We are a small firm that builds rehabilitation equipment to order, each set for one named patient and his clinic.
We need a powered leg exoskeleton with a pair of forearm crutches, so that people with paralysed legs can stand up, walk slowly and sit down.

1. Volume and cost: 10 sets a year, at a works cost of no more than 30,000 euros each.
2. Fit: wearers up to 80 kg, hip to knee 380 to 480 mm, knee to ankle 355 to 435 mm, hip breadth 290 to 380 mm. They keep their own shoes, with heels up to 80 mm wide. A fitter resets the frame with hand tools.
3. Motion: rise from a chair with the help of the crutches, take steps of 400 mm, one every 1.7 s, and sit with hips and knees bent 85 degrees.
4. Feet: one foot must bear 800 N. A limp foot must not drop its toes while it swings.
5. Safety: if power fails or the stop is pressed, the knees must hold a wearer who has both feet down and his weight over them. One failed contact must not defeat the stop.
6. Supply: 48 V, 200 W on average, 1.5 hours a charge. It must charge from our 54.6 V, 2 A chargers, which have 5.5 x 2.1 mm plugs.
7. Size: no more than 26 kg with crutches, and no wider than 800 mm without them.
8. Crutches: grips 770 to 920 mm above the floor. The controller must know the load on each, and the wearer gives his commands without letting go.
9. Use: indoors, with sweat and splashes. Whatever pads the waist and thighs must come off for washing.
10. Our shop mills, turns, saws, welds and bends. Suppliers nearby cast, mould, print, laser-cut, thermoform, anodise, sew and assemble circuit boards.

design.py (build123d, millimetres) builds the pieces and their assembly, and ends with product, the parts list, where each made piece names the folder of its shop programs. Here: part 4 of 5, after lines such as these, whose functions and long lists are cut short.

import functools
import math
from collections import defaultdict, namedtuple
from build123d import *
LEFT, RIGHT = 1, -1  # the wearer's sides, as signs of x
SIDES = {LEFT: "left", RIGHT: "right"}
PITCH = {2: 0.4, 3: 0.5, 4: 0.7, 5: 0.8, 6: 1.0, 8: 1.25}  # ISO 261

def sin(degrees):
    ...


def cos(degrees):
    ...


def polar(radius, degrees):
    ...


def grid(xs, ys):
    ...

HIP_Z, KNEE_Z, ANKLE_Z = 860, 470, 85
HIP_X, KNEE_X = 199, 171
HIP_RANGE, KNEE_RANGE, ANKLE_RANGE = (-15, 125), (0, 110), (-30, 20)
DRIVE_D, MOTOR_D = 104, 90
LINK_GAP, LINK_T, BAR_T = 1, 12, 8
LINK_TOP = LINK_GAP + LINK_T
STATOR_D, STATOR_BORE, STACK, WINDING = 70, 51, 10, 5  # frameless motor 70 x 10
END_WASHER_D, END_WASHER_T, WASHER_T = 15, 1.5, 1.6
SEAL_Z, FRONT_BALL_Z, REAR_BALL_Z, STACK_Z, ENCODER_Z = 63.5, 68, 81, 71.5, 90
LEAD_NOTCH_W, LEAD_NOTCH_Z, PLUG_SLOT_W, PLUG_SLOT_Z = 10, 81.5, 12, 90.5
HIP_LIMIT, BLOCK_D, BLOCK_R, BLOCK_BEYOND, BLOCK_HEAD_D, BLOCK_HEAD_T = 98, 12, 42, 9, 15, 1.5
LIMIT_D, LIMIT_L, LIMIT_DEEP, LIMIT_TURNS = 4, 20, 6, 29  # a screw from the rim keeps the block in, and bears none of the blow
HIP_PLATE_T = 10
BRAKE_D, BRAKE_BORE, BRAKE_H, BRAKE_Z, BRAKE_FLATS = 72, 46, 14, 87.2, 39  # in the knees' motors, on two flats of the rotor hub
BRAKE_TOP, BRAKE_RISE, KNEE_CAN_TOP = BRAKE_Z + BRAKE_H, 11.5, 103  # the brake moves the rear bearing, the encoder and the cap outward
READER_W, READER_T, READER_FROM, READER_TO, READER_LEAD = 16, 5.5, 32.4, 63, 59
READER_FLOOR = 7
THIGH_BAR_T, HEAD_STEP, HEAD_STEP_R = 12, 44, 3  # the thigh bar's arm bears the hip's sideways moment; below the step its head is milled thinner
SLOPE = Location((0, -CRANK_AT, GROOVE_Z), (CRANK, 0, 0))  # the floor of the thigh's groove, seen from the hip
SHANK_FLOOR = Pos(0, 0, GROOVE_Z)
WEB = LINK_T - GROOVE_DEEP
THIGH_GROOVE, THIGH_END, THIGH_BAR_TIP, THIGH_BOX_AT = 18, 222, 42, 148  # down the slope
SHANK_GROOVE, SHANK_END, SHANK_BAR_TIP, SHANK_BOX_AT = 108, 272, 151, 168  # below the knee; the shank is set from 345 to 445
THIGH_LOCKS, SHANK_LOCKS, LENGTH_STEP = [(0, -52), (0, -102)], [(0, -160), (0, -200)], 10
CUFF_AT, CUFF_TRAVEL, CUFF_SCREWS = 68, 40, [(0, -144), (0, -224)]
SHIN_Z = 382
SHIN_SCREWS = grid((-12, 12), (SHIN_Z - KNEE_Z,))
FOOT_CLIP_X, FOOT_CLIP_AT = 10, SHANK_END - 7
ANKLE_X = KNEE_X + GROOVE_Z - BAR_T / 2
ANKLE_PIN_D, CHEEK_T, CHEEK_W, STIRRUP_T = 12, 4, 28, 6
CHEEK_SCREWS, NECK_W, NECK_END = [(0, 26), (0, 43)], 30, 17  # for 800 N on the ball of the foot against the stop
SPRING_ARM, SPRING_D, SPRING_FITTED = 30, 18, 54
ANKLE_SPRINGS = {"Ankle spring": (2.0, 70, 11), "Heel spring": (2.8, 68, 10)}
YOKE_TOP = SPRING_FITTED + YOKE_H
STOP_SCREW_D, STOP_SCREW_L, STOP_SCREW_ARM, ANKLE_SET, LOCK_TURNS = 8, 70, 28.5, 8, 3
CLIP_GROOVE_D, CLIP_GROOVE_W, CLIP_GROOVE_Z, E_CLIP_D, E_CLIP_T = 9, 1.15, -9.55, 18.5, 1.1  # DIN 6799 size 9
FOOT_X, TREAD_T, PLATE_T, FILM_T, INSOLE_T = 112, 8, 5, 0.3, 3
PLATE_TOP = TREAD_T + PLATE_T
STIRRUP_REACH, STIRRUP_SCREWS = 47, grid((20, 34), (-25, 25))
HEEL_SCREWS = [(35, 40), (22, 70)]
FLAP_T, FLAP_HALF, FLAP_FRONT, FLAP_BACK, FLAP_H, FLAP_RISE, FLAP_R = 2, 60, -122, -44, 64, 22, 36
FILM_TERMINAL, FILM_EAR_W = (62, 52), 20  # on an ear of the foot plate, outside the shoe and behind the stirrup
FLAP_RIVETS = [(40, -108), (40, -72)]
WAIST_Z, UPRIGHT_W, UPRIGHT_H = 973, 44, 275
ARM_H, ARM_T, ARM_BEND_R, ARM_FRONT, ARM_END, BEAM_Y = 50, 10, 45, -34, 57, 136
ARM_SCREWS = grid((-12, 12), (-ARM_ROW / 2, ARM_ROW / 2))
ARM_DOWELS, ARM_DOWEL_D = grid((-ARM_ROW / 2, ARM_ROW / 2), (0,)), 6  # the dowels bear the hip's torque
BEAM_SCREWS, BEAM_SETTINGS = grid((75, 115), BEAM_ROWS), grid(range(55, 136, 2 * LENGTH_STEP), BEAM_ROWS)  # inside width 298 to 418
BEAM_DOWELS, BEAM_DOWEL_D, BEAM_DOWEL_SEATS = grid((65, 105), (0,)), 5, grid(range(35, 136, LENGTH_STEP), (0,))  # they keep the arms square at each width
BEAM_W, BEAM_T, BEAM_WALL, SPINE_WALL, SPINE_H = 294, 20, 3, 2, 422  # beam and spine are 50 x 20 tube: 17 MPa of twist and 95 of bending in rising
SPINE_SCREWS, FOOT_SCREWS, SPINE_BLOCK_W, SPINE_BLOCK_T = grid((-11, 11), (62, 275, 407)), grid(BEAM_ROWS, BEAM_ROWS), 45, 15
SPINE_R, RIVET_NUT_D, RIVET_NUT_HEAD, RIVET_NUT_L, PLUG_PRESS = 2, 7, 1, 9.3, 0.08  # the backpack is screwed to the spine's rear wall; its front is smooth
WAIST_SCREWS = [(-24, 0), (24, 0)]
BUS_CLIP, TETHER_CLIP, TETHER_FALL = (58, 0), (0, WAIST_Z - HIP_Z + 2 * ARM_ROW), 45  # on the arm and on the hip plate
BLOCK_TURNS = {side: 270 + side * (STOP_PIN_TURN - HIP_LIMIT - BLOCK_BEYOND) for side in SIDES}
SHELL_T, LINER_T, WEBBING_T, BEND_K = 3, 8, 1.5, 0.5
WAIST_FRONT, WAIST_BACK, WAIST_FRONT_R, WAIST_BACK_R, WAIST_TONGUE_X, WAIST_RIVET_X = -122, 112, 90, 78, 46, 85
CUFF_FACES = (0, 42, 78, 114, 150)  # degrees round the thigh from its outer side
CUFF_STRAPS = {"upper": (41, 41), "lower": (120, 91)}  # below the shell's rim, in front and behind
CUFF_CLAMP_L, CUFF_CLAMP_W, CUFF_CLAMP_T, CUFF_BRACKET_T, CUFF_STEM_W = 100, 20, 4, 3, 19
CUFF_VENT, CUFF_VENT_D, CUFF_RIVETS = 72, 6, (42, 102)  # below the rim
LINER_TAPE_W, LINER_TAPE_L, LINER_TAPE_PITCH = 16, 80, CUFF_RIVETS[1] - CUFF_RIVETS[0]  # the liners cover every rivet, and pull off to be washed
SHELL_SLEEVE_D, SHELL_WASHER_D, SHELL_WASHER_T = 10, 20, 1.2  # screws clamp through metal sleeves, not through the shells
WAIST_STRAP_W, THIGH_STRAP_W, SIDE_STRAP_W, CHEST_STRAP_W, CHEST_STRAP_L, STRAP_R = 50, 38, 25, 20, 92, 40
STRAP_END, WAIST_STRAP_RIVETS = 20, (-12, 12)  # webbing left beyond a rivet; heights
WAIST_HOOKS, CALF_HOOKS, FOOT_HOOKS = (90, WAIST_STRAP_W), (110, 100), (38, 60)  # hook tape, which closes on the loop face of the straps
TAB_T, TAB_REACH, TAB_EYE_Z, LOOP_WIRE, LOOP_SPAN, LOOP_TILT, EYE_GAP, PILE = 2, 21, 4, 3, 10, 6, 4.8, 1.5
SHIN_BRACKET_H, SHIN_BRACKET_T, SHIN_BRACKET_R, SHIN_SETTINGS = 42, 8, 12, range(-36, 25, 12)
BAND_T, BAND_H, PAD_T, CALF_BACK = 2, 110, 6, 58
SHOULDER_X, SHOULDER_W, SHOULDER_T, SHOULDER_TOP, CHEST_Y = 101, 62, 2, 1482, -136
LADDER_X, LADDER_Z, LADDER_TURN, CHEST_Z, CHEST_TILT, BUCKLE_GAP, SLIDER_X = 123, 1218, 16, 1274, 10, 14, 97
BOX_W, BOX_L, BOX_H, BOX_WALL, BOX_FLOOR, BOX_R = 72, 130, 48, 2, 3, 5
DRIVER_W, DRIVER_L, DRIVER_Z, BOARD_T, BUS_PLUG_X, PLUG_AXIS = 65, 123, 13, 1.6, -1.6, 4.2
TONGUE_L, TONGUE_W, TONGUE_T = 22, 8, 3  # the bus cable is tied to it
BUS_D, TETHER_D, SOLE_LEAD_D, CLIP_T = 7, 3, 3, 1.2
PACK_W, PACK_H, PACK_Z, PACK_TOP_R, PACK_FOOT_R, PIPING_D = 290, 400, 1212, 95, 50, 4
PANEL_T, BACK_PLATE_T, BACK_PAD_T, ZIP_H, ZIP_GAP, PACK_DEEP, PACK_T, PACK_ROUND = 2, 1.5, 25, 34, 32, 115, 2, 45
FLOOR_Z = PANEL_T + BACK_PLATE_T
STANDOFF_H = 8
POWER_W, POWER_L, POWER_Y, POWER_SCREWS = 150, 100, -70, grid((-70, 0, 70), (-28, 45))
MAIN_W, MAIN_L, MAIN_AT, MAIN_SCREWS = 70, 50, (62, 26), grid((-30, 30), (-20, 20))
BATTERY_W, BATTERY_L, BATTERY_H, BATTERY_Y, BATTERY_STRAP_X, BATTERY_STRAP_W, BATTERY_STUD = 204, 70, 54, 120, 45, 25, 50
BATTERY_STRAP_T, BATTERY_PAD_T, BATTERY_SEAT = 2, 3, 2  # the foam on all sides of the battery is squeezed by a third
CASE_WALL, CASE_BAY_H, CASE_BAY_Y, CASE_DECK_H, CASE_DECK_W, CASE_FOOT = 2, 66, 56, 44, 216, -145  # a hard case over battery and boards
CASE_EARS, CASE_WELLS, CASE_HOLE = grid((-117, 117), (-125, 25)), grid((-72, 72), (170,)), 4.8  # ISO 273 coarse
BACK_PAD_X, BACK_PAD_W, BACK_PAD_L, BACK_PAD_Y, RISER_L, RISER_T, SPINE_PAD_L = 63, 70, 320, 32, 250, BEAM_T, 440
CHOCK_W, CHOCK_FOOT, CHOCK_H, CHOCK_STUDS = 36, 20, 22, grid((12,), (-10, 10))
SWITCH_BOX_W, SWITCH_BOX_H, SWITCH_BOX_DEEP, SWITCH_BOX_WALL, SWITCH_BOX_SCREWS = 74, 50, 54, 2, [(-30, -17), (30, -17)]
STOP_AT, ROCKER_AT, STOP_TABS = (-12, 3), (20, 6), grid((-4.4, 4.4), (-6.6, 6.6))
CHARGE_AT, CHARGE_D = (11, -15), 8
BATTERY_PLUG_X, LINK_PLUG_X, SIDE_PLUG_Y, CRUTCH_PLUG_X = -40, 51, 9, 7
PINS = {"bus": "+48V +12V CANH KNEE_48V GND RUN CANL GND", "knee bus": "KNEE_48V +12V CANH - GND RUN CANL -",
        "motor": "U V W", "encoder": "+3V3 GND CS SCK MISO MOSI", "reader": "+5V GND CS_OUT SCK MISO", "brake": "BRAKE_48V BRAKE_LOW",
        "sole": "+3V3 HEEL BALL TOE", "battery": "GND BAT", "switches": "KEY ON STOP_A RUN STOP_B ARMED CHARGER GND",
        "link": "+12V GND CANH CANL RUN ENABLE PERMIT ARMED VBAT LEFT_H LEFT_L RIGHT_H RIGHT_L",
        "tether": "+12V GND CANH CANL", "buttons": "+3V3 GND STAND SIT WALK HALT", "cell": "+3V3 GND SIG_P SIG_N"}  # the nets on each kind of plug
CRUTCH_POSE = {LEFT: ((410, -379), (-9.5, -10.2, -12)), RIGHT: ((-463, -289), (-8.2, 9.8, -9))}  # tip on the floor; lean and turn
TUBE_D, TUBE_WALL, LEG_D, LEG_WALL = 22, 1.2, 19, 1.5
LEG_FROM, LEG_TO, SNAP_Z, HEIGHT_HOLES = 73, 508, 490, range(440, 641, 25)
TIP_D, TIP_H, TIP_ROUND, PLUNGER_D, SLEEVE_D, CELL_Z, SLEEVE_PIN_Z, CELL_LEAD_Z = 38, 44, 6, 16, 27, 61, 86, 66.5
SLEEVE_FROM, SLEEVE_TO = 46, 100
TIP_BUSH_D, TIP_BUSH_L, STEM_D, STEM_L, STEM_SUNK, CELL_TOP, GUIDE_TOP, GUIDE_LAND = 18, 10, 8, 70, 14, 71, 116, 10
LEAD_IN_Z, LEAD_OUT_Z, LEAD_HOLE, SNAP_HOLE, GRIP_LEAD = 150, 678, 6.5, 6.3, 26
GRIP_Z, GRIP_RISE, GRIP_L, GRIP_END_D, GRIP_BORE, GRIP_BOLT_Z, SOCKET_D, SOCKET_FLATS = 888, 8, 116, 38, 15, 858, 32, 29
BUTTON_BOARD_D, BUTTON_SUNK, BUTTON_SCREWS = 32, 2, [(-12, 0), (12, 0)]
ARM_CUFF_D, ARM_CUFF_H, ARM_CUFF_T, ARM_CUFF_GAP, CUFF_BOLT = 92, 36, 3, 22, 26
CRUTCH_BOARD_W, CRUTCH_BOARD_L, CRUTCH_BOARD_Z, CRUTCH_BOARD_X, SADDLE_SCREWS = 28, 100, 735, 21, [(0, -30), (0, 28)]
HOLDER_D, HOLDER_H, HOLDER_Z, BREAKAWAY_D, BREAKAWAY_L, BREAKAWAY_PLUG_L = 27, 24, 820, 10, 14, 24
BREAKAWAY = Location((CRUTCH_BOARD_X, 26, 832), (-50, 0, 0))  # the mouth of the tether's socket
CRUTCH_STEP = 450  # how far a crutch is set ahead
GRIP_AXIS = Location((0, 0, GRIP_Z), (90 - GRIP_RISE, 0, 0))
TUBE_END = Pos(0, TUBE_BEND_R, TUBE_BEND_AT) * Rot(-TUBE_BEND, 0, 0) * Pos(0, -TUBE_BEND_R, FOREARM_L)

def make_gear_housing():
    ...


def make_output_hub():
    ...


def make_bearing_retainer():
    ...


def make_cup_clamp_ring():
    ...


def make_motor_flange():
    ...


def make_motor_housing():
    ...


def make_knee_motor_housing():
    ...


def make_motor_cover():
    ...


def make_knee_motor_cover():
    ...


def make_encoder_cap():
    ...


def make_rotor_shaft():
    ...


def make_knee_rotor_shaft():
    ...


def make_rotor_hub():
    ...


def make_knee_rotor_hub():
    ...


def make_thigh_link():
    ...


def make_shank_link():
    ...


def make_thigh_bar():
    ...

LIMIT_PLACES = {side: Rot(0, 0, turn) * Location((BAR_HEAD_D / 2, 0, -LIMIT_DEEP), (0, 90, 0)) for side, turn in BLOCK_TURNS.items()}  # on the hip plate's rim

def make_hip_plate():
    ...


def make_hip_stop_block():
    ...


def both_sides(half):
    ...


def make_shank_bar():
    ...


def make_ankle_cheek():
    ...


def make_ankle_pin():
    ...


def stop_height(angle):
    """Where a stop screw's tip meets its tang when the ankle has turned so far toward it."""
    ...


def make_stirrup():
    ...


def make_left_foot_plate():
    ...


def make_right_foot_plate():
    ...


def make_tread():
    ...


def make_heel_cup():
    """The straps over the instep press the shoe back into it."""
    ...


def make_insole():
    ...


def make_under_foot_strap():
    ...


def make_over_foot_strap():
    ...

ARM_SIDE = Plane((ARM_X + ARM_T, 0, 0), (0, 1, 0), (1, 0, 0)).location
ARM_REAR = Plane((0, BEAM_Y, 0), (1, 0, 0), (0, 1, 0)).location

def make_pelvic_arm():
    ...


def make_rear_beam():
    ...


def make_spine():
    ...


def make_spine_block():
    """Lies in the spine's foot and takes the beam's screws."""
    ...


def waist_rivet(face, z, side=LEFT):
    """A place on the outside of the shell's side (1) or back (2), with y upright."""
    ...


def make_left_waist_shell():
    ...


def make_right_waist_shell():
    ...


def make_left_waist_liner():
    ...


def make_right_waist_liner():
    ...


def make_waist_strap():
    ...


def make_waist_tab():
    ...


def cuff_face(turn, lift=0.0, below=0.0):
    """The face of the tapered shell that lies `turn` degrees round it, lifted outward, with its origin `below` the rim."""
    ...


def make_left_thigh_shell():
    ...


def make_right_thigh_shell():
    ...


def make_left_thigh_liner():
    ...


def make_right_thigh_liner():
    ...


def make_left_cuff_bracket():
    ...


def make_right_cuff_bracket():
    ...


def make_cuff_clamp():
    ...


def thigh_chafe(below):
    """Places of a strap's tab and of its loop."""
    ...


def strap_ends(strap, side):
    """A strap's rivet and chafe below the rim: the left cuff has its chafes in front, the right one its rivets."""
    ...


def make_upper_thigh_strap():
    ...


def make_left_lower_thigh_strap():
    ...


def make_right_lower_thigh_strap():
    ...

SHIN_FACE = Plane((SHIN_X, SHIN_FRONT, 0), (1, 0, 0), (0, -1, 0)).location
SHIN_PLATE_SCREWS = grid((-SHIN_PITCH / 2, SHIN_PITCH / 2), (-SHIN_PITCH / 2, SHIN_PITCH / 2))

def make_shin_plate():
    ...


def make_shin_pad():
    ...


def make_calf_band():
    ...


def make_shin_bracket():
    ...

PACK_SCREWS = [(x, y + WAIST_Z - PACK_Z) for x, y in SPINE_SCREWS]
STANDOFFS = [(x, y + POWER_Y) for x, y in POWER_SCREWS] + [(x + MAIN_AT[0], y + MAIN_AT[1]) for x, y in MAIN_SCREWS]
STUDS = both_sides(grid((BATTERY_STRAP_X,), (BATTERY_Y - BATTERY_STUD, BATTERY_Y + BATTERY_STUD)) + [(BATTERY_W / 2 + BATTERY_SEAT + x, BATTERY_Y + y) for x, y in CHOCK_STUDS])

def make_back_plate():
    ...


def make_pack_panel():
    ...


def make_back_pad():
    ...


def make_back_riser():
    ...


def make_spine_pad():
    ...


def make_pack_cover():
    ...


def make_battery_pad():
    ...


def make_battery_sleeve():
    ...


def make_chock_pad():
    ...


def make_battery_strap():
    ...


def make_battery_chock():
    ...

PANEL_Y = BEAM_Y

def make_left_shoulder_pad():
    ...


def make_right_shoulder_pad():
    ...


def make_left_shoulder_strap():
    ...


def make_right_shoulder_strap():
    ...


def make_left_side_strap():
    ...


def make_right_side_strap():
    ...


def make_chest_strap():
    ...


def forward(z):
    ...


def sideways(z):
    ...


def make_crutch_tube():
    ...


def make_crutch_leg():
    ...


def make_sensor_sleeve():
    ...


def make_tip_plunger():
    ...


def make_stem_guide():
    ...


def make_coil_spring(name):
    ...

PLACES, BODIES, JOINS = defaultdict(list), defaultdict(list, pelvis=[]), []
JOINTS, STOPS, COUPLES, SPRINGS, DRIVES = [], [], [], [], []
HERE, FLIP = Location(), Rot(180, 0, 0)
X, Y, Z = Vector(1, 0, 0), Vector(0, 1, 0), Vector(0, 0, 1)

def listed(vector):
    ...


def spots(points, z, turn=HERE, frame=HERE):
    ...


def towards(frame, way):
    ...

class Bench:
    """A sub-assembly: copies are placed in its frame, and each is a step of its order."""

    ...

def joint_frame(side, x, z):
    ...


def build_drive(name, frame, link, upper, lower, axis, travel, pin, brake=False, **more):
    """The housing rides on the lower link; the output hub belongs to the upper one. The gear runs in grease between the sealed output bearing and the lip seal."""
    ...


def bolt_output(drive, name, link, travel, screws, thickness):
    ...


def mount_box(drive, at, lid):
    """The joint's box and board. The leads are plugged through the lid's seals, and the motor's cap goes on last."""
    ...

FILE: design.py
def build_foot(side):
    name = SIDES[side]
    foot = Bench(name + " sole", Pos(side * FOOT_X, 0, 0), name + " foot")

    def flat(z, thickness):  # the same flat piece, turned over for the right foot
        return Pos(0, 0, z) if side == LEFT else Location((0, 0, z + thickness), (0, 180, 0))

    foot.plate = foot.put(name.title() + " foot plate", Pos(0, 0, TREAD_T))
    foot.stirrup = foot.put("Stirrup", foot.frame.inverse() * joint_frame(side, ANKLE_X, ANKLE_Z), X * side, 70)
    foot.put("Sunk screw M5x10", spots([(side * x, y) for x, y in STIRRUP_SCREWS], PLATE_TOP), Z)
    foot.film = foot.put(name.title() + " sole film", Pos(0, 0, PLATE_TOP), Z, join=(foot.plate, "glue"))
    foot.put("Heel cup", Pos(0, 0, PLATE_TOP), Z)
    foot.put("Sunk screw M4x8", spots(both_sides(HEEL_SCREWS), PLATE_TOP + INSOLE_T), Z)
    foot.insole = foot.put("Insole", flat(PLATE_TOP, INSOLE_T), Z, join=(foot.plate, "glue"))
    for piece, way in (("Under foot strap", 1), ("Over foot strap", -1)):
        flap = foot.put(piece, HERE, Z, 120)
        foot.put("Belt rivet 4x7", spots([(way * x, y) for x, y in FLAP_RIVETS], PLATE_TOP + FLAP_T), Z, 14)
        if way > 0:
            foot.put("Foot hook tape", Location((0, FLAP_FRONT, FLAP_H), (FLAP_RISE, 0, 0)) * Pos(0, 48), Z, join=(flap, "sew"))
    foot.put("Tread", flat(0, TREAD_T), -Z, join=(foot.plate, "glue"))
    return foot


def build_ankle(side, foot):
    name = SIDES[side]
    ankle = Bench(name + " lower leg", joint_frame(side, ANKLE_X, ANKLE_Z), name + " shank")
    outside = BAR_T / 2 + CHEEK_T

    def cheek(way):
        group = Bench(f"{name} {'outer' if way > 0 else 'inner'} cheek", ankle.frame, ankle.body)
        group.cheek = group.put("Ankle cheek", Pos(0, 0, way * (BAR_T + CHEEK_T) / 2))
        group.put("Ankle bush", Pos(0, 0, way * BAR_T / 2) * (HERE if way > 0 else FLIP), Z * -way, join=(group.cheek, "press"))
        return group

    ankle.fit(foot)
    for piece, x in zip(ANKLE_SPRINGS, (-side * SPRING_ARM, side * SPRING_ARM)):
        spring = ankle.put(piece, Location((x, 0, 0), (-90, 0, 0)), Y)
        SPRINGS.append({"copy": spring, "from": [foot.body, ankle.point(x, 0, 0)], "to": [ankle.body, ankle.point(x, SPRING_FITTED, 0)]})
    ankle.bar = ankle.put("Shank bar", HERE, Y)
    ankle.fit(cheek(-1), -Z, 22)
    ankle.fit(cheek(1), Z)
    ankle.put("Button screw M5x25", spots(CHEEK_SCREWS, -outside, FLIP), -Z, 30)
    ankle.put("Lock nut M5", spots(CHEEK_SCREWS, outside), Z)
    pin = ankle.put("Ankle pin", FLIP, -Z, 25)
    ankle.put("E-clip", Location((0, 0, -CLIP_GROOVE_Z - E_CLIP_T), (0, 0, 90)), -Y, 20, join=(pin, "snap"))

    def stop(x, angle, body, nut_body):
        upright = Location((x, 0, 0), (-90, 0, 0))
        return (ankle.put("Set screw M8x70", upright * Pos(0, 0, stop_height(angle) + STOP_SCREW_L), Y, STOP_SCREW_L, body=body),
                ankle.put("Thin nut M8", upright * Location((0, 0, YOKE_TOP), (0, 0, 90)), Y, body=nut_body))

    def turns(angle):
        return round(360 * (stop_height(angle) - stop_height(ANKLE_SET)) / PITCH[STOP_SCREW_D])

    front, lock = name + " ankle stop", name + " ankle lock nut"
    heel, toe = stop(side * STOP_SCREW_ARM, -ANKLE_RANGE[0], ankle.body, ankle.body), stop(-side * STOP_SCREW_ARM, ANKLE_SET, front, lock)
    thread = {"type": "screw", "at": ankle.point(-side * STOP_SCREW_ARM, YOKE_TOP, 0), "axis": ankle.way(Y), "pitch": PITCH[STOP_SCREW_D], "holds_by": [toe[1], ankle.bar]}
    JOINTS.append({"name": front, "on": ankle.body, "moves": front, "range": [turns(0), turns(ANKLE_RANGE[1])], "after": {lock: 360 * LOCK_TURNS}, **thread})
    JOINTS.append({"name": lock, "on": front, "moves": lock, "range": [0, 360 * LOCK_TURNS], **thread})
    ankle.hinge(name + " ankle", ankle.body, foot.body, -X, range=list(ANKLE_RANGE),
                after={name + " hip": 50, name + " knee": 50, lock: 360 * LOCK_TURNS, front: turns(ANKLE_RANGE[1])})  # the foot off the floor, and the front stop screwed back
    STOPS.extend({"joint": name + " ankle", "at": end, "between": [screwed[0], foot.stirrup]} for end, screwed in zip(ANKLE_RANGE, (heel, toe)))
    return ankle


def build_shin_rest(side):
    rest = Bench(SIDES[side] + " shin rest", Pos(0, 0, SHIN_Z) * (HERE if side == LEFT else Rot(0, 180, 0)), SIDES[side] + " shank")
    rest.plate = rest.put("Shin plate")
    rest.put("Shin bracket", HERE, -Y, 110)
    rest.put("Button screw M4x12", spots(SHIN_PLATE_SCREWS, SHIN_BRACKET_T, frame=SHIN_FACE), -Y)
    strap = rest.put("Calf band", HERE, Y, 110, join=(rest.plate, "glue"))
    rest.put("Calf hook tape", HERE, Z, BAND_H, join=(strap, "sew"))
    rest.put("Shin pad", join=(strap, "glue"), path=[rest.way(Y * 30), rest.way(Z * 130)])
    return rest


def rivet_chafe(bench, width, tab, loop):
    names = [bench.place(f"Chafe tab {width}", tab), bench.place(f"Chafe loop {width}", loop)]
    bench.step(names, towards(tab, Z))
    bench.put("Rivet 4x5", tab * Pos(0, 0, TAB_T), towards(tab, Z))


def rivet_tape(bench, place, bracket=False):
    """A strip of hook and loop tape inside a shell; place is on the shell's outside."""
    inside = place * Pos(0, 0, -SHELL_T) * FLIP
    tape = bench.put("Liner tape", inside, towards(inside, Z), 20)
    rivets = spots(grid((0,), (-LINER_TAPE_PITCH / 2, LINER_TAPE_PITCH / 2)), PILE, frame=inside)
    bench.put("Belt rivet 4x7.5" if bracket else "Belt rivet 4x4.5", rivets, towards(inside, Z), 20)
    return tape


def build_cuff(side, hip):
    name = SIDES[side]
    cuff = Bench(name + " thigh cuff", hip.frame * SLOPE * Pos(0, -CUFF_AT, -THIGH_BAR_T - CUFF_BRACKET_T) * cuff_face(0).location.inverse(), name + " cuff")
    cuff.shell = cuff.put(name.title() + " thigh shell")
    cuff.put(name.title() + " cuff bracket", HERE, cuff_face(side * CUFF_FACES[1]).z_dir)
    tapes = [rivet_tape(cuff, cuff_face(s * CUFF_FACES[1], 0, CUFF_VENT).location * Pos(s, 0), bracket=s == side) for s in (1, -1)]
    for strap, title in zip(CUFF_STRAPS, ("Upper", name.title() + " lower")):
        below, chafe = strap_ends(strap, side)
        rivet_chafe(cuff, THIGH_STRAP_W, *thigh_chafe(chafe))
        webbing = cuff.put(title + " thigh strap", in_place="threaded")
        cuff.put(title + " thigh hook tape", join=(webbing, "sew"), in_place="threaded")
        face = cuff_face(CUFF_FACES[2], -SHELL_T - WEBBING_T, below)
        cuff.put("Belt rivet 4x4.5", face.location * FLIP, -face.z_dir, 20)
    liner = cuff.put(name.title() + " thigh liner", HERE, Z, 220)
    JOINS.extend([liner, tape, "glue"] for tape in tapes)  # the tape's loop half is self-adhesive
    return cuff


def build_leg(side):
    name = SIDES[side]
    thigh, shank = name + " thigh", name + " shank"
    hip = build_drive(name + " hip", joint_frame(side, HIP_X, HIP_Z), "Thigh link", "pelvis", thigh, -X, HIP_RANGE, side,
                      after={name + " cuff": CUFF_TRAVEL, name + " hip limit": 360 * LIMIT_TURNS, name + " hip block": 2 * HIP_PLATE_T})
    hip.plate = hip.put("Hip plate", HERE, -Z, body="pelvis")
    bolt_output(hip, name + " hip", hip.plate, HIP_RANGE, "Sunk screw M5x20", HIP_PLATE_T)
    # The fitter sets cuff and stop block together: cuff high and 98 degrees, as drawn; lowest and the block out, 125. The knee bends fully at each.
    # The driver slows the hip and holds it 3 degrees short of either stop. The seat for the other leg's block is plugged.
    limit = LIMIT_PLACES[side]
    hip.put("Hip stop block", Rot(0, 0, BLOCK_TURNS[side]) * Pos(BLOCK_R, 0), -Z, 15, body=name + " hip block")
    hip.put("Cap screw M4x20", limit, towards(limit, Z), body=name + " hip limit")
    hip.put("Blanking plug", Pos(*polar(BLOCK_R, BLOCK_TURNS[-side]), -HIP_PLATE_T), -Z, 15, join=(hip.plate, "press"), body="pelvis")
    JOINTS.append({"name": name + " hip limit", "type": "screw", "on": "pelvis", "moves": name + " hip limit", "at": hip.point(0, 0, 0, frame=limit),
                   "axis": hip.way(Z, limit), "pitch": PITCH[LIMIT_D], "range": [0, 360 * LIMIT_TURNS], "comes_out": True})
    JOINTS.append({"name": name + " hip block", "type": "slide", "on": "pelvis", "moves": name + " hip block", "at": hip.point(*polar(BLOCK_R, BLOCK_TURNS[side]), -HIP_PLATE_T),
                   "axis": hip.way(-Z), "range": [0, 2 * HIP_PLATE_T], "comes_out": True, "after": {name + " hip limit": 360 * LIMIT_TURNS}})
    mount_box(hip, SLOPE * Pos(0, -THIGH_BOX_AT, WEB), "Box lid")

    knee = build_drive(name + " knee", joint_frame(side, KNEE_X, KNEE_Z), "Shank link", thigh, shank, X, KNEE_RANGE, -side, brake=True)
    bolt_output(knee, name + " knee", knee.put("Thigh bar", HERE, -Z, body=thigh), KNEE_RANGE, "Sunk screw M5x16", BAR_T)
    mount_box(knee, SHANK_FLOOR * Pos(0, -SHANK_BOX_AT, WEB), "Knee box lid")
    foot = build_foot(side)
    ankle = build_ankle(side, foot)
    knee.fit(ankle, -Z)
    knee.put("Button screw M6x16", spots(SHANK_LOCKS, -BAR_T, FLIP, SHANK_FLOOR), -Z)
    knee.held = knee.clip(SOLE_LEAD_D, Location((side * FOOT_CLIP_X, -FOOT_CLIP_AT, LINK_TOP), (0, 0, 90 - side * 90)))
    knee.fit(build_shin_rest(side), -Z)
    knee.put("Button screw M6x18", spots(SHIN_SCREWS, LINK_GAP - SHIN_BRACKET_T, FLIP), -Z, 20)

    inward = towards(SLOPE, -Z)
    hip.fit(knee, inward)
    hip.put("Sunk screw M6x20", spots(THIGH_LOCKS, -THIGH_BAR_T, FLIP, SLOPE), inward)
    cuff = build_cuff(side, hip)
    hip.fit(cuff, inward)
    inside = -THIGH_BAR_T - CUFF_BRACKET_T - SHELL_T - CUFF_CLAMP_T
    sleeves = hip.put("Shell sleeve", spots(CUFF_SCREWS, inside + CUFF_CLAMP_T, frame=SLOPE), inward)
    clamp = hip.put("Cuff clamp", SLOPE * Pos(0, (CUFF_SCREWS[0][1] + CUFF_SCREWS[1][1]) / 2, inside), inward)
    hip.put("Sunk screw M5x16", spots(CUFF_SCREWS, inside, FLIP, SLOPE), inward)
    JOINTS.append({"name": cuff.body, "type": "slide", "on": thigh, "moves": cuff.body, "at": hip.point(*CUFF_SCREWS[0], -THIGH_BAR_T, frame=SLOPE),
                   "axis": hip.way(-Y, SLOPE), "range": [0, CUFF_TRAVEL], "holds_by": [clamp, cuff.shell]})
    STOPS.extend({"joint": cuff.body, "at": end, "between": [cuff.shell, sleeves[0]]} for end in (0, CUFF_TRAVEL))
    return namedtuple("Leg", "hip knee ankle foot cuff")(hip, knee, ankle, foot, cuff)


def build_pack():
    pack = Bench("backpack", Plane((0, PANEL_Y, PACK_Z), -X, Y).location, "pelvis")
    pack.plate = pack.put("Back plate", Pos(0, 0, PANEL_T))
    pack.put("Standoff", spots(STANDOFFS, PANEL_T), -Z, join=(pack.plate, "press"))  # standoffs and studs clinch themselves; their flush heads are left off
    pack.put("Stud", spots(STUDS + CASE_EARS + CASE_WELLS, PANEL_T), -Z, join=(pack.plate, "press"))
    pack.power = pack.put("Power board", Pos(0, POWER_Y, PANEL_T + STANDOFF_H), Z)
    pack.main = pack.put("Main board", Pos(*MAIN_AT, PANEL_T + STANDOFF_H), Z)
    pack.put("Button screw M3x8", spots(STANDOFFS, PANEL_T + STANDOFF_H + BOARD_T), Z)
    pack.put("Battery pad", Pos(0, BATTERY_Y, FLOOR_Z), Z, join=(pack.plate, "glue"))
    pack.battery = pack.put("Battery", Pos(0, BATTERY_Y, FLOOR_Z + BATTERY_SEAT), Z)
    for s in (1, -1):
        across = Plane((s * BATTERY_STRAP_X, BATTERY_Y, FLOOR_Z), Y, X).location
        sleeve = pack.put("Battery sleeve", across * Pos(0, BATTERY_SEAT), Z, 70)
        pack.put("Battery strap", across, Z, 70, join=(sleeve, "glue"))
        pad = pack.put("Chock pad", Plane((s * (BATTERY_W / 2 + BATTERY_SEAT), BATTERY_Y, FLOOR_Z + CHOCK_H / 2 + 4), Y, X * -s).location, X * s, 8)
        pack.put("Battery chock", Plane((s * (BATTERY_W / 2 + BATTERY_SEAT), BATTERY_Y, FLOOR_Z), X * s, Y * -s).location, Z, 70, join=(pad, "glue"))
    pack.put("Lock nut M4", spots(STUDS, FLOOR_Z + BATTERY_STRAP_T), Z)
    return pack


def build_harness(pack):
    cloth = Bench("shoulder harness", HERE, "pelvis")
    cloth.panel = cloth.put("Pack panel", pack.frame)
    chest = Plane((0, CHEST_Y, CHEST_Z), (cos(CHEST_TILT), 0, sin(CHEST_TILT)), -Y).location
    shoulders = {}
    for side, name in SIDES.items():
        shoulders[side] = cloth.put(name.title() + " shoulder strap", HERE, -Y, join=(cloth.panel, "sew"))
        cloth.put(name.title() + " shoulder pad", HERE, X * side, 120, join=(shoulders[side], "glue"))
        place = Plane((side * LADDER_X, CHEST_Y, LADDER_Z), (side * sin(LADDER_TURN), 0, -cos(LADDER_TURN)), -Y).location
        cloth.put("Ladder lock", place, -Y, join=(shoulders[side], "sew"))  # locks and buckle hang in sewn loops of webbing
        cloth.put(name.title() + " side strap", join=(cloth.panel, "sew"), in_place="threaded")  # reeved through its lock, which holds it by friction
    fixed = cloth.put("Chest strap", chest * Pos(BUCKLE_GAP + CHEST_STRAP_L / 2, 0), -Y, join=(shoulders[LEFT], "sew"))
    bar = chest * Location((-2 * BUCKLE_GAP, 0, 0), (0, 0, 180))
    socket, prongs = cloth.place("Buckle", chest), cloth.place("Buckle plug", bar)
    cloth.step([socket, prongs], towards(chest, -X), 20)
    pull = cloth.put("Chest pull strap", bar, join=(shoulders[RIGHT], "sew"), in_place="threaded")
    JOINS.append([socket, fixed, "sew"])
    for side, strap in ((LEFT, fixed), (RIGHT, pull)):  # tacked at the wearer's height
        cloth.put("Strap slider", chest * Pos(side * SLIDER_X, 0, WEBBING_T), -Y, join=(strap, "sew"))
    for side in SIDES:
        riser = cloth.put("Back riser", pack.frame * Pos(side * BACK_PAD_X, 0, -RISER_T), -Y, join=(cloth.panel, "glue"))
        cloth.put("Back pad", pack.frame * Pos(side * BACK_PAD_X, BACK_PAD_Y, -RISER_T - BACK_PAD_T), -Y, join=(riser, "glue"))
    return cloth


def build_switch_box():
    box = Bench("switch box", Plane((0, BEAM_Y + BEAM_T, WAIST_Z), -X, Y).location, "pelvis")
    box.shell = box.put("Switch box")
    box.stop_frame, box.rocker_frame = Pos(*STOP_AT, SWITCH_BOX_DEEP), Location((*ROCKER_AT, SWITCH_BOX_DEEP), (0, 0, 90))
    body, head = box.place("Stop button body", box.stop_frame), box.place("Stop button head", box.stop_frame, "stop button")
    box.step([body, head], Z)
    box.put("Stop button nut", box.stop_frame, -Z, 60)
    box.contacts = box.put("Stop button contacts", box.stop_frame, -Z, 60)
    box.jack_frame = Pos(*CHARGE_AT, SWITCH_BOX_DEEP)
    box.jack = box.put("Charge socket", box.jack_frame, Z)
    box.put("Charge socket nut", box.jack_frame, -Z, 60)
    box.rocker = box.put("Main switch", box.rocker_frame, Z, join=(box.shell, "snap"))
    JOINTS.append({"name": "stop button", "type": "slide", "on": "pelvis", "moves": "stop button", "at": box.point(0, 0, 5, frame=box.stop_frame), "axis": box.way(-Z),
                   "range": [0, 4], "holds_by": [body, head]})
    return box


def build_crutch(side):
    name = SIDES[side] + " crutch"
    (x, y), turns = CRUTCH_POSE[side]
    lean = towards(Rot(*turns), Z).get_angle(Z)
    lift = (TIP_D / 2 - TIP_ROUND) * sin(lean) + TIP_ROUND * (1 - cos(lean))
    crutch = Bench(name, Location((x, y, lift), turns), name)
    crutch.tube = crutch.put("Crutch tube")
    crutch.grip = crutch.put("Crutch grip", HERE, -Z, 560)
    crutch.put("Arm cuff", TUBE_END, towards(TUBE_END, Z), 50)
    for place in (sideways(GRIP_BOLT_Z), TUBE_END * sideways(-CUFF_BOLT)):
        crutch.put("Button screw M4x35", place * Pos(0, 0, SOCKET_FLATS / 2), X, 45)
        crutch.put("Lock nut M4", place * FLIP * Pos(0, 0, SOCKET_FLATS / 2), -X)
    crutch.holder = crutch.put("Socket holder", HERE, -Z, 480, join=(crutch.tube, "glue"))
    crutch.socket = crutch.put("Tether socket", BREAKAWAY, towards(BREAKAWAY, Z), 20, join=(crutch.holder, "glue"))
    crutch.put("Board saddle", [Pos(0, 0, CRUTCH_BOARD_Z + y) for _, y in SADDLE_SCREWS], -Z, 420, join=(crutch.tube, "glue"))
    face = Plane((CRUTCH_BOARD_X, 0, CRUTCH_BOARD_Z), Y, X).location
    crutch.board = crutch.put("Crutch board", face, X)
    crutch.put("Tapping screw 2.9x9.5", spots(SADDLE_SCREWS, BOARD_T, frame=face), X)
    end, out = GRIP_AXIS * Pos(0, 0, GRIP_L - BUTTON_SUNK), towards(GRIP_AXIS, Z)
    crutch.buttons = crutch.put("Button board", end, out)
    crutch.put("Tapping screw 2.2x6.5", spots(BUTTON_SCREWS, BOARD_T, frame=end), out)
    crutch.put("Crutch collar", HERE, -Z, join=(crutch.tube, "glue"))

    leg = Bench(name + " leg", crutch.frame, crutch.body)
    sleeve = leg.put("Sensor sleeve")
    leg.put("Tip bush", Pos(0, 0, SLEEVE_FROM), -Z, join=(sleeve, "press"))
    plunger = leg.put("Tip plunger", HERE, Z, 100)
    leg.put("Plunger stem", Pos(0, 0, CELL_Z - STEM_SUNK), Z, 60, join=(plunger, "press"))
    crutch.cell = leg.put("Load cell", HERE, Z, 70)
    leg.put("Stem guide", HERE, Z, 60)
    crutch.leg = leg.put("Crutch leg", HERE, Z, 60)
    for way, turn in ((X, HERE), (-X, FLIP)):  # their tips stand in the leg's cross hole
        leg.put("Set screw M4x5", sideways(SLEEVE_PIN_Z) * turn * Pos(0, 0, SLEEVE_D / 2 - 0.4), way)
    leg.put("Lead bush", forward(CELL_LEAD_Z) * Pos(0, 0, SLEEVE_D / 2), -Y, join=(sleeve, "glue"))
    for bench, wall, z, d in ((leg, crutch.leg, LEAD_IN_Z, LEG_D), (crutch, crutch.tube, LEAD_OUT_Z, TUBE_D)):
        bench.put("Lead bush", forward(z) * Pos(0, 0, d / 2), -Y, join=(wall, "press"))
    crutch.tip = leg.put("Crutch tip", HERE, -Z, join=(plunger, "press"))
    leg.put("Snap button", Plane((0, 0, SNAP_Z), Z, -Y).location, Z, 80, join=(crutch.leg, "snap"))
    crutch.fit(leg, -Z, 160)
    JOINTS.append({"name": name, "type": "slide", "on": "pelvis", "moves": name, "at": crutch.point(0, 0, 0), "axis": listed(Vector(0, -cos(10), sin(10))),
                   "range": [0, CRUTCH_STEP], "loose": True, "holds_by": "hand"})
    return crutch

def build_all():
    robot = Bench("robot", HERE, "pelvis")
    rear = Plane((0, BEAM_Y, WAIST_Z), -X, Y).location
    beam = robot.put("Rear beam", rear)
    spine = robot.put("Spine", rear * Pos(0, 0, -BEAM_T), -Y)
    robot.put("Spine block", rear * Pos(0, 0, -SPINE_WALL - SPINE_BLOCK_T), -Z, 60)
    robot.put("Rivet nut M5", spots(SPINE_SCREWS, 0, frame=rear), Y, join=(spine, "stake"))
    robot.put("Beam sleeve", spots(FOOT_SCREWS + both_sides(BEAM_SCREWS), BEAM_WALL, frame=rear), Y)
    robot.put("Washer M6", spots(FOOT_SCREWS, BEAM_T, frame=rear), Y)
    robot.put("Button screw M6x35", spots(FOOT_SCREWS, BEAM_T + WASHER_T, frame=rear), Y)
    robot.put("Spine plug", Pos(0, BEAM_Y - BEAM_T / 2, WAIST_Z + SPINE_H), Z, join=(spine, "press"))
    robot.legs, robot.clips, robot.crutches = {}, {}, {}
    for side in SIDES:
        arm = Pos(0, 0, WAIST_Z) * (HERE if side == LEFT else Rot(0, 180, 0))
        robot.put("Beam plug", Plane((side * BEAM_W / 2, BEAM_Y + BEAM_T / 2, WAIST_Z), Z, X * side).location, X * side, join=(beam, "press"))
        bar = robot.put("Pelvic arm", arm, -Y)
        robot.put("Dowel 5x12", spots(BEAM_DOWELS, -8, frame=arm * ARM_REAR), -Y, join=(bar, "press"))
        robot.put("Dowel 6x16", spots(ARM_DOWELS, -8, frame=arm * ARM_SIDE), X * side, join=(bar, "press"))
        robot.put("Washer M6", spots(BEAM_SCREWS, BEAM_T, frame=arm * ARM_REAR), Y)
        robot.put("Button screw M6x30", spots(BEAM_SCREWS, BEAM_T + WASHER_T, frame=arm * ARM_REAR), Y)
        robot.legs[side] = build_leg(side)
        robot.fit(robot.legs[side].hip, X * side, 60)
        robot.put("Washer M6", spots(ARM_SCREWS, HIP_PLATE_T, frame=arm * ARM_SIDE), X * side)
        robot.put("Button screw M6x20", spots(ARM_SCREWS, HIP_PLATE_T + WASHER_T, frame=arm * ARM_SIDE), X * side)
        robot.clips[side, BUS_D] = robot.clip(BUS_D, arm * ARM_SIDE * Pos(BUS_CLIP))
        robot.clips[side, TETHER_D] = robot.clip(TETHER_D, robot.legs[side].hip.frame * Location((*TETHER_CLIP, 0), (0, 0, side * TETHER_FALL - 90)))

    robot.pack = build_pack()
    cloth = build_harness(robot.pack)
    robot.fit(cloth, Z, 400)
    robot.put("Panel spacer", spots(PACK_SCREWS, RIVET_NUT_HEAD, frame=robot.pack.frame), Y)  # the screws clamp through metal, not through the cloth
    robot.fit(robot.pack, Y)
    robot.put("Button screw M5x16", spots(PACK_SCREWS, FLOOR_Z, frame=robot.pack.frame), Y, 70)
    robot.put("Spine pad", rear * Pos(0, SPINE_H + 3 - SPINE_PAD_L / 2, -BEAM_T - PAD_T), -Y, join=(spine, "glue"))
    robot.switches = build_switch_box()
    robot.fit(robot.switches, Y)
    robot.wired = robot.put("Button screw M4x10", spots(SWITCH_BOX_SCREWS, BEAM_T + 4, frame=rear), Y, 70)[0]

    waist, tapes = Pos(0, 0, WAIST_Z), {}
    for side, name in SIDES.items():
        robot.put(name.title() + " waist shell", waist, -X * side, 30)
        arm = waist * (HERE if side == LEFT else Rot(0, 180, 0)) * ARM_SIDE
        for piece, depth in (("Shell sleeve", 0), ("Shell washer", SHELL_T), ("Button screw M5x12", SHELL_T + SHELL_WASHER_T)):
            robot.put(piece, spots(WAIST_SCREWS, -ARM_T - depth, FLIP, arm), -X * side)
        tapes[side] = [rivet_tape(robot, waist * waist_rivet(face, 0, side).location) for face in (1, 2)]
    tab = Plane((-WAIST_RIVET_X, WAIST_FRONT, WAIST_Z), X, -Y).location
    rivet_chafe(robot, WAIST_STRAP_W, tab, tab * Pos(TAB_REACH, 0, TAB_EYE_Z))
    strap = robot.put("Waist strap", waist, in_place="threaded")
    front = Plane((0, WAIST_FRONT - WEBBING_T, WAIST_Z), X, -Y).location
    robot.put("Waist hook tape", front * Pos(WAIST_RIVET_X - 10 - WAIST_HOOKS[0] / 2, 0), join=(strap, "sew"), in_place="threaded")
    robot.put("Waist tab", waist, -Y, join=(strap, "sew"))
    robot.put("Belt rivet 4x4.5", spots(grid((WAIST_RIVET_X,), WAIST_STRAP_RIVETS), 0, frame=front), -Y, 20)
    for side, name in SIDES.items():
        liner = robot.put(name.title() + " waist liner", waist, -X * side, 30)
        JOINS.extend([liner, tape, "glue"] for tape in tapes[side])

    for side in SIDES:
        crutch = robot.crutches[side] = build_crutch(side)
        robot.fit(crutch, X * side, 100)
        crutch.plug = robot.put("Tether plug", crutch.frame * BREAKAWAY, crutch.way(Z, BREAKAWAY), 20, body=crutch.body)
    robot.put("Pack case", robot.pack.frame * Pos(0, 0, FLOOR_Z), Y, 80)
    robot.put("Lock nut M4", spots(CASE_EARS + CASE_WELLS, FLOOR_Z + CASE_WALL, frame=robot.pack.frame), Y, 80)
    robot.closed = robot.put("Zip", robot.pack.frame * Pos(0, 0, PANEL_T), Y, 80, join=(cloth.panel, "sew"))
    cover = robot.put("Pack cover", robot.pack.frame * Pos(0, 0, PANEL_T + ZIP_H), Y, 80, join=(robot.closed, "sew"))
    robot.put("Piping", robot.pack.frame * Pos(0, 0, PACK_DEEP - PACK_ROUND - 2), Y, 60, join=(cover, "sew"))
    return robot


def copies(piece, shape):
    return [place * shape for place in PLACES[piece]]


# ======== Wiring
# 48 V rail: battery (7 Ah, 20 A) > 20 A fuse > relay for 20 A at 200 V DC > a 7.5 A fuse and a pair of 0.75 mm2 cores for each drive; the knee's pair passes the hip's driver.
# 12 V rail, 0.8 A: 1 A fuse > main switch > converter > a fuse for the main board (link), one for the stop circuit, one for each leg (bus cables), and a resistor and
# resetting fuse for each crutch (tethers). Each board makes its own 5 or 3.3 V.
# Motors, 7 A rated and 12.5 A peak, which at top speed draw 5.6 A and, for under a second, 10.7 A: the bridge of the driver below each, by its motor lead.
# Knee brakes, spring-applied, 48 V: 0.5 A fuse and a transistor on the knee's driver, by the brake lead; 18 W for 0.2 s lifts one, and 2 W, pulsed, keeps it off.
# With no power, or without RUN, each knee is locked where it stands: 3 N m x 100 holds 300 N m, 420 with the gear's friction; a squat on one leg asks 262.
# The hips are then damped: each driver has a relay whose closed contacts short the motor unless RUN and its processor hold them open.
# The crutch's halt button, or the loss of CAN, makes the drivers hold their joints under power.
# Motor encoder and output reader: that driver's SPI, by a lead each. Sole cells: the knee driver's ADC, by the sole lead.
# Load cell and buttons: the crutch board. Trunk inertial sensor: on the main board. The drivers and the main board talk by CAN.
# Each crutch has a serial pair and a transceiver of its own on the main board, so that a crushed tether silences neither the drives nor the other crutch.
# A tether reaches over a whole step, and its plug pulls out of the crutch by hand, or when the crutch is dropped or caught.
# Charger, 54.6 V 2 A: socket in the switch box > switch lead > 3 A fuse and diode > battery.
# Stop button, by the switch lead, in two channels, of which either stops the drives and locks the knees. One contact drops RUN, which shuts bridges and brake outputs by
# logic gates; each leg has it through a diode and a resistor. The other drops ARMED, which stays in the backpack and feeds the coils of main and precharge relay.
# The main board reads both, and stops for good if they differ. At each start it withholds PERMIT, which feeds the first, and all four drivers must report RUN low.
# The drivers are varnished, and the backs of their plugs are potted with silicone.
# Hip bus and sole lead have spare length for the largest wearer, which the fitter draws through their clips; the knee bus, plugged at both ends, is cut to the thigh.

COLOURS = ["red", "black", "white", "green", "yellow", "blue", "orange", "grey", "violet", "brown", "pink"]
POLES, HEAVY = {"BAT": "red", "KNEE_48V": "red", "GND": "black"}, {"battery": ("AWG12 silicone", 20), "knee bus": ("AWG18 silicone", 5.6)}
CONTACTS = {"amps": 7}  # Micro-Fit terminals for AWG18, of 8.5 A, with four loaded in a housing
PLUG_TAIL = 12.7  # from the back of a Micro-Fit plug to the tie
HARNESSES = []


def plug(board, ref, **more):
    return {"board": board, "ref": ref, **more}


def end(bench, on, by, at, out, frame=HERE, **more):
    return {"on": on, "by": by, "at": bench.point(*at, frame=frame), "out": bench.way(out, frame), "row": bench.way(Y if abs(out.X) else X, frame), **more}


def hold(bench, at, along, frame=HERE, **by):
    return {**by, "at": bench.point(*at, frame=frame), "along": bench.way(along, frame)}


def led(bench, *points, frame=HERE):
    return [bench.point(*p, frame=frame) for p in points]


def lead(name, after, a, b, via, pins, size, amps, holds=(), cover="sleeve", **run):
    """Single wires, pin to pin."""
    wires = [[net, f"a.{k + 1}", f"b.{k + 1}", f"{size} {COLOURS[k % len(COLOURS)]}", amps] for k, net in enumerate(PINS[pins].split()) if net != "-"]
    for wire in wires:
        if pins in HEAVY and wire[0] in POLES:
            wire[3:] = f"{HEAVY[pins][0]} {POLES[wire[0]]}", HEAVY[pins][1]
        elif pins == "knee bus" and wire[0] == "+12V":
            wire[3] = size + " yellow"
        if wire[0] == "KNEE_48V":
            wire[0] += ">+48V"
    HARNESSES.append({"name": name, "after": after, "ends": {"a": a, "b": b}, "holds": dict(holds), "runs": [{"via": ["a", *via, "b"], "cover": cover, **run}], "wires": wires})


def fused(pins, side):
    """A plug's nets at the power board, where each side has its own rails, stop line and crutch pair."""
    rails = {"bus": {"+48V": "HIP_48V", "KNEE_48V": "KNEE_48V", "+12V": "LEG_12V", "RUN": "RUN"}, "tether": {"+12V": "CRUTCH_12V", "CANH": "H", "CANL": "L"}}[pins]
    return [f"{side.upper()}_{rails[net]}" if net in rails else net for net in PINS[pins].split()]


def cable(name, after, a, b, holds, via, pins, kind, d, source=None):
    """A jacketed cable, pin to pin. source: the side whose fused rails feed it."""
    nets = PINS[pins].split()
    cores = [[net if net == first else f"{first}>{net}", str(k + 1), str(k + 1), COLOURS[k], 0.1]
             for k, (first, net) in enumerate(zip(fused(pins, source) if source else nets, nets))]
    if pins == "bus":
        for k, colour in ((0, "red"), (3, "brown"), (4, "black"), (7, "grey")):
            cores[k][3:] = colour + " 0.75 mm2", 5.6
        cores[1][3:] = "yellow", 0.3
    HARNESSES.append({"name": name, "after": after, "ends": {"a": a, "b": b}, "holds": holds, "runs": [["a", *via, "b"]],
                      "cables": [{"kind": kind, "d": d, "from": "a", "to": "b", "cores": cores}]})


def wire_drive(name, drive, loop, lengths, spare=()):
    """The three leads from a drive to its box; the motor's stands out in a service loop. Silicone holds the first two where they leave the motor, and fills the notch."""
    phases = end(drive, drive.stator, "lead", (0, 2 - STATOR_D / 2, STACK_Z + STACK + WINDING / 2), -Y, pitch=2.4)
    lead(name + " motor lead", f"@{name.lower()} stator", phases, plug(drive.board, "J3", after=drive.wired),
         [8, "notch", lengths[0], *led(drive, (0, -52, 85), (0, -61, 99), (0, -67, 119), (-3, -86, 127), *loop)], "motor", "AWG18 silicone", 7,
         {"notch": hold(drive, (0, 4 - MOTOR_D / 2, STACK_Z + STACK + WINDING / 2), -Y, by="glue", on=drive.can)}, dressed=True)
    level, floor = (KNEE_CAN_TOP + 1.5, drive.can) if drive.rise else (PLUG_SLOT_Z + 1.9, drive.cover)  # at the knee the slot goes through the cover's rim
    lead(name + " encoder lead", drive.wired, plug(drive.encoder, "J1"), plug(drive.board, "J4"),
         [21, "slot", lengths[1], *led(drive, (3, -50, 92.5), *(spare or [(11, -57, 90), (14, -66, 76)]), frame=Pos(0, 0, drive.rise)), *led(drive, (13, -78, 44))],
         "encoder", "AWG28", 0.02, {"slot": hold(drive, (0, 3 - MOTOR_D / 2, level), -Y, by="glue", on=floor)}, "grey sleeve", dressed=bool(spare))
    lead(name + " reader lead", drive.wired, end(drive, drive.reader, "lead", (0, -READER_LEAD, READER_FLOOR), Z, pitch=0.8), plug(drive.board, "J5", fitted_in_place=True),
         [lengths[2], *led(drive, (3, -61, 19), (22, -78, 22))], "reader", "AWG28", 0.06)


def tongue(drive, way):
    return hold(drive, (BUS_PLUG_X, way * (BOX_L / 2 + TONGUE_L - 5), DRIVER_Z + BOARD_T + PLUG_AXIS), -Y, drive.box_frame, tie=drive.box)


def wire_leg(robot, side):
    name, (hip, knee, _, foot, _) = SIDES[side].title(), robot.legs[side]
    wire_drive(name + " hip", hip, [(-8, -106, 108), (-14, -108, 70), (-19, -114, 36), (-19.5, -134, 24)], (210, 168, 130))
    spare = [(12, -60, 104), (16, -90, 122), *((16, y - 128, z + 102) for z, y in (polar(24, -30 * k) for k in range(7))), (14, -88, 66)] if side == LEFT else []
    wire_drive(name + " knee", knee, [(-8, -104, 108), (-14, -98, 78), (-19, -74, 56), (-19.5, -78, 36)], (194, 281 if spare else 119, 70), spare)
    lead(name + " knee brake lead", knee.wired, end(knee, knee.brake, "lead", (2, -BRAKE_D / 2, BRAKE_Z + 7), -Y, pitch=1.4), plug(knee.board, "J7"),
         [130, *led(knee, (4, -49, 94), (13, -53, 88), (18, -57, 70), (20, -68, 42), (19, -84, 28))], "brake", "AWG26 silicone", 0.4)
    cable(name + " hip bus", robot.wired, plug(robot.pack.power, "J2" if side == LEFT else "J3", keyed="a label", **CONTACTS), plug(hip.board, "J1", **CONTACTS),
          {"arm": robot.clips[side, BUS_D], "box": tongue(hip, 1)},
          [370, *led(robot.pack, (-side * PACK_W / 2, POWER_Y - SIDE_PLUG_Y, 13)), [side * 215, 165, 1150], [side * 240, 115, 1125], [side * 205, 75, 1050], "arm",
           415, *led(hip, (side * 105, 45, 15), (side * 135, -30, 30), (side * 85, -80, 36), (side * 25, -90, 32)), "box", PLUG_TAIL],
          "bus", "4x0.14 + 4x0.75 robot cable with a twisted pair", BUS_D, source=name)
    lead(name + " knee bus", robot.wired, plug(hip.board, "J2", **CONTACTS), plug(knee.board, "J1", **CONTACTS),
         [PLUG_TAIL, "thigh", 343, *led(knee, (side * 10, 64, 55), (side * 36, 46, 122), (side * 48, -34, 124), (side * 18, -62, 56)), "shank", PLUG_TAIL],
         "knee bus", "AWG26 silicone", 0.2, {"thigh": tongue(hip, -1), "shank": tongue(knee, 1)})
    film = end(foot, foot.film, "lead", (side * (FILM_TERMINAL[0] + 5), FILM_TERMINAL[1], PLATE_TOP + 3), X * side, pitch=0.8)
    cable(name + " sole lead", robot.wired, film, plug(knee.board, "J6"), {"shank": knee.held},
          [218, [side * 198, 54, 34], [side * 194, 62, 90], [side * 188, 36, 152], "shank", 135, [side * 195, 58, 232], [side * 205, 45, 190]],
          "sole", "4x0.08 flex cable", SOLE_LEAD_D)


def wire_crutch(robot, side):
    name, crutch, hip = SIDES[side].title(), robot.crutches[side], robot.legs[side].hip
    whole, aside = f"@{crutch.name} leg", -28 if side == LEFT else 0
    tie = hold(crutch, (*polar(HOLDER_D / 2 + 1.7, -35), HOLDER_Z - 2), -Z, tie=crutch.holder, after=whole)
    lead(name + " button lead", crutch.board, plug(crutch.buttons, "J1"), plug(crutch.board, "J2", after=whole),
         [164, *led(crutch, (0, 0, GRIP_LEAD + 20), (0, -10, GRIP_LEAD), frame=GRIP_AXIS), *led(crutch, (4, -26, 858)), "tube", 35],
         "buttons", "AWG28", 0.01, {"tube": tie})
    lead(name + " load cell lead", whole, end(crutch, crutch.cell, "lead", (0, -LEG_D / 2, CELL_LEAD_Z), -Y, pitch=0.8), plug(crutch.board, "J3", fitted_in_place=True),
         [800 if side == LEFT else 780, *led(crutch, (aside, -26, 80), (aside, -24, 132), (0, -9, LEAD_IN_Z), (0, 3, LEAD_IN_Z + 22), (6, 0, SNAP_Z - 50), (6, 0, SNAP_Z + 15), (0, 3, LEAD_OUT_Z - 22),
                    (0, -11, LEAD_OUT_Z), (10, -36, 672), (30, -28, 648), (26, -9, 660))], "cell", "AWG28", 0.01)
    lead(name + " socket lead", crutch.board, end(crutch, crutch.socket, "lead", (0, 0, -BREAKAWAY_L), -Z, BREAKAWAY, pitch=0.8), plug(crutch.board, "J1"), [40], "tether", "AWG28", 0.1)
    sag = led(hip, (-side * 55, 110, 12), (-side * 80, 0, 35), (-side * 80, -120, 65), (-side * 85, -195, 95)) + led(crutch, (21 + side * 30, 95, 720), (21, 95, 830), (21, 70, 858))
    cable(name + " crutch tether", crutch.plug, plug(robot.pack.power, "J4" if side == LEFT else "J5"),
          end(crutch, crutch.socket, "push-pull 4", (0, 0, BREAKAWAY_PLUG_L), Z, BREAKAWAY, drawn=crutch.plug), {"waist": robot.clips[side, TETHER_D]},
          [305, *led(robot.pack, (-side * PACK_W / 2, POWER_Y + SIDE_PLUG_Y, 11)), [side * 198, 115, 1120], [side * 205, 55, 1066], "waist",
           720 if side == LEFT else 660, *sag],
          "tether", "4x0.08 twisted pair flex cable", TETHER_D, source=name)


def wire_pack(robot):
    pack, box = robot.pack, robot.switches
    lead("Battery lead", robot.wired, end(pack, pack.battery, "lead", (-75, BATTERY_Y - BATTERY_L / 2, 30), -Y, pitch=4), plug(pack.power, "J1"), [115], "battery", *HEAVY["battery"])
    lead("Link", robot.wired, plug(pack.power, "J6"), plug(pack.main, "J1"), [60], "link", "AWG26", 0.2, cover="twisted")
    tabs = {str(k + 1): box.point(x, y, -34, frame=box.stop_frame) for k, (x, y) in enumerate(STOP_TABS)}
    ends = {"board": plug(pack.power, "J7", after=robot.wired), "stop": end(box, box.contacts, "solder", (0, 0, -34), -Z, box.stop_frame, pins=tabs, after=box.rocker),
            "main": end(box, box.rocker, "solder", (0, 0, -17.1), -Z, box.rocker_frame, pitch=7, after=box.rocker),
            "charger": end(box, box.jack, "solder", (0, 0, -16), -Z, box.jack_frame, pitch=4, after=box.rocker)}
    far = ["main.1", "main.2", "stop.1", "stop.2", "stop.3", "stop.4", "charger.1", "charger.2"]
    HARNESSES.append({"name": "Switch lead", "after": box.rocker, "ends": ends, "holds": {"fork": hold(box, (0, SWITCH_BOX_H / 2 - 2, 6), -Y)},
                      "runs": [{"via": ["board", 102, "fork"], "cover": "sleeve"}, ["fork", 35, "stop"], ["fork", 50, "main"], ["fork", 62, "charger"]],
                      "wires": [[net, f"board.{k + 1}", far[k], "AWG24 silicone " + COLOURS[k], 2 if "charger" in far[k] else 0.5]
                                for k, net in enumerate(PINS["switches"].split())]})


def harnesses(robot):
    wire_pack(robot)
    for side in SIDES:
        wire_leg(robot, side)
        wire_crutch(robot, side)
    return HARNESSES

# ======== Parts list

ROLLER = "crossed roller bearing 50 x 80 x 13, sealed on both sides, 20.9 kN"
REDUCER = "strain wave reducer, cup component set 25, 100 to 1, 67 N m rated, 284 N m momentary"  # ordered with four reamed dowel holes in the cup's boss
MOTOR = "frameless brushless servo motor kit, stator 70 x 10, 20 poles, 48 V, 0.75 N m at 7 A, with phase leads"
BRAKE = "spring-applied holding brake for hollow shafts, 72 x 46 x 14, 3 N m, 48 V 18 W to lift and 2 W to hold off, with leads"
STOP_BUTTON = "latching emergency stop switch for a 16 mm hole, mushroom 30, two NC contacts 3 A"
BUCKLE, CHARGE_SOCKET = "side release buckle for 20 mm webbing, acetal", "DC panel socket 5.5 x 2.1 with nut, 60 V 5 A"
TETHER_PLUG = "breakaway connector, 4 poles, keyed, parts at 20 N: plug, and socket with lead"
DARK_ANODISED, BLACK_ANODISED = "dark grey anodised aluminium", "#1b1b1d anodised aluminium"


def made(material, finish, *names):
    return {name: {"folder": name.lower().replace(" ", "_"), "material": material, "finish": finish} for name in names}


def unit(name, material, finish, grams, **more):
    return {"bought": name, "material": material, "finish": finish, "grams": grams, **more}


def stride(swing, stance):
    """One step: the opposite crutch goes ahead, the knee lifts the toes, the leg swings through 15 mm over the floor and sets its heel down."""
    joints = [f"{leg} {joint}" for leg in (swing, stance) for joint in ("hip", "knee", "ankle")] + [stance + " crutch"]
    poses = [((-14, 50, ANKLE_SET, 10, 0, -8, 100), 0.4), ((42, 66, 4, 0, 0, 0, 250), 0.5), ((18, 0, -6, -14, 0, ANKLE_SET, 0), 0.6)]
    return [{"move": dict(zip(joints, pose)), "seconds": seconds} for pose, seconds in poses]


if __name__ == "__main__":
    robot = build_all()
    assembly = Compound(children=[
        *copies("Gear housing", make_gear_housing()),  # Gear housing
        *copies("Output hub", make_output_hub()),  # Output hub
        *copies("Bearing retainer", make_bearing_retainer()),  # Bearing retainer
        *copies("Rotor hub", make_rotor_hub()),  # Rotor hub
        *copies("Knee rotor hub", make_knee_rotor_hub()),  # Knee rotor hub
        *copies("Shank link", make_shank_link()),  # Shank link
        *copies("Shank bar", make_shank_bar()),  # Shank bar
        *copies("Ankle cheek", make_ankle_cheek()),  # Ankle cheek
        *copies("Left foot plate", make_left_foot_plate()),  # Left foot plate
        *copies("Right foot plate", make_right_foot_plate()),  # Right foot plate
        *copies("Cuff clamp", make_cuff_clamp()),  # Cuff clamp
        *copies("Motor flange", make_motor_flange()),  # Motor flange
        *copies("Motor housing", make_motor_housing()),  # Motor housing
        *copies("Knee motor housing", make_knee_motor_housing()),  # Knee motor housing
        *copies("Motor cover", make_motor_cover()),  # Motor cover
        *copies("Knee motor cover", make_knee_motor_cover()),  # Knee motor cover
        *copies("Sensor sleeve", make_sensor_sleeve()),  # Sensor sleeve
        *copies("Tip plunger", make_tip_plunger()),  # Tip plunger
        *copies("Stem guide", make_stem_guide()),  # Stem guide
        *copies("Crutch tube", make_crutch_tube()),  # Crutch tube
        *copies("Crutch leg", make_crutch_leg()),  # Crutch leg
        *copies("Cup clamp ring", make_cup_clamp_ring()),  # Cup clamp ring
        *copies("Rotor shaft", make_rotor_shaft()),  # Rotor shaft
        *copies("Knee rotor shaft", make_knee_rotor_shaft()),  # Knee rotor shaft
        *copies("Ankle pin", make_ankle_pin()),  # Ankle pin
        *copies("Thigh link", make_thigh_link()),  # Thigh link
        *copies("Thigh bar", make_thigh_bar()),  # Thigh bar
        *copies("Hip plate", make_hip_plate()),  # Hip plate
        *copies("Hip stop block", make_hip_stop_block()),  # Hip stop block
        *copies("Rear beam", make_rear_beam()),  # Rear beam
        *copies("Spine", make_spine()),  # Spine
        *copies("Spine block", make_spine_block()),  # Spine block
        *copies("Left cuff bracket", make_left_cuff_bracket()),  # Left cuff bracket
        *copies("Right cuff bracket", make_right_cuff_bracket()),  # Right cuff bracket
        *copies("Pelvic arm", make_pelvic_arm()),  # Pelvic arm
        *copies("Stirrup", make_stirrup()),  # Stirrup
        *copies("Encoder cap", make_encoder_cap()),  # Encoder cap
        *copies("Shin plate", make_shin_plate()),  # Shin plate
        *copies("Shin bracket", make_shin_bracket()),  # Shin bracket
        *copies("Back plate", make_back_plate()),  # Back plate
        *copies("Battery strap", make_battery_strap()),  # Battery strap
        *copies("Battery chock", make_battery_chock()),  # Battery chock
        *copies("Ankle spring", make_coil_spring("Ankle spring")),  # Ankle spring
        *copies("Heel spring", make_coil_spring("Heel spring")),  # Heel spring
        *copies("Left waist shell", make_left_waist_shell()),  # Left waist shell
        *copies("Right waist shell", make_right_waist_shell()),  # Right waist shell
        *copies("Left thigh shell", make_left_thigh_shell()),  # Left thigh shell
        *copies("Right thigh shell", make_right_thigh_shell()),  # Right thigh shell
        *copies("Left waist liner", make_left_waist_liner()),  # Left waist liner
        *copies("Right waist liner", make_right_waist_liner()),  # Right waist liner
        *copies("Left thigh liner", make_left_thigh_liner()),  # Left thigh liner
        *copies("Right thigh liner", make_right_thigh_liner()),  # Right thigh liner
        *copies("Shin pad", make_shin_pad()),  # Shin pad
        *copies("Back pad", make_back_pad()),  # Back pad
        *copies("Back riser", make_back_riser()),  # Back riser
        *copies("Spine pad", make_spine_pad()),  # Spine pad
        *copies("Battery pad", make_battery_pad()),  # Battery pad
        *copies("Battery sleeve", make_battery_sleeve()),  # Battery sleeve
        *copies("Chock pad", make_chock_pad()),  # Chock pad
        *copies("Left shoulder pad", make_left_shoulder_pad()),  # Left shoulder pad
        *copies("Right shoulder pad", make_right_shoulder_pad()),  # Right shoulder pad
        *copies("Tread", make_tread()),  # Tread
        *copies("Insole", make_insole()),  # Insole
        *copies("Heel cup", make_heel_cup()),  # Heel cup
        *copies("Under foot strap", make_under_foot_strap()),  # Under foot strap
        *copies("Over foot strap", make_over_foot_strap()),  # Over foot strap
        *copies("Waist strap", make_waist_strap()),  # Waist strap
        *copies("Waist tab", make_waist_tab()),  # Waist tab
        *copies("Upper thigh strap", make_upper_thigh_strap()),  # Upper thigh strap
        *copies("Left lower thigh strap", make_left_lower_thigh_strap()),  # Left lower thigh strap
        *copies("Right lower thigh strap", make_right_lower_thigh_strap()),  # Right lower thigh strap
        *copies("Calf band", make_calf_band()),  # Calf band
        *copies("Pack panel", make_pack_panel()),  # Pack panel
        *copies("Pack cover", make_pack_cover()),  # Pack cover
        *copies("Left shoulder strap", make_left_shoulder_strap()),  # Left shoulder strap
        *copies("Right shoulder strap", make_right_shoulder_strap()),  # Right shoulder strap
        *copies("Left side strap", make_left_side_strap()),  # Left side strap
        *copies("Right side strap", make_right_side_strap()),  # Right side strap
        *copies("Chest strap", make_chest_strap()),  # Chest strap
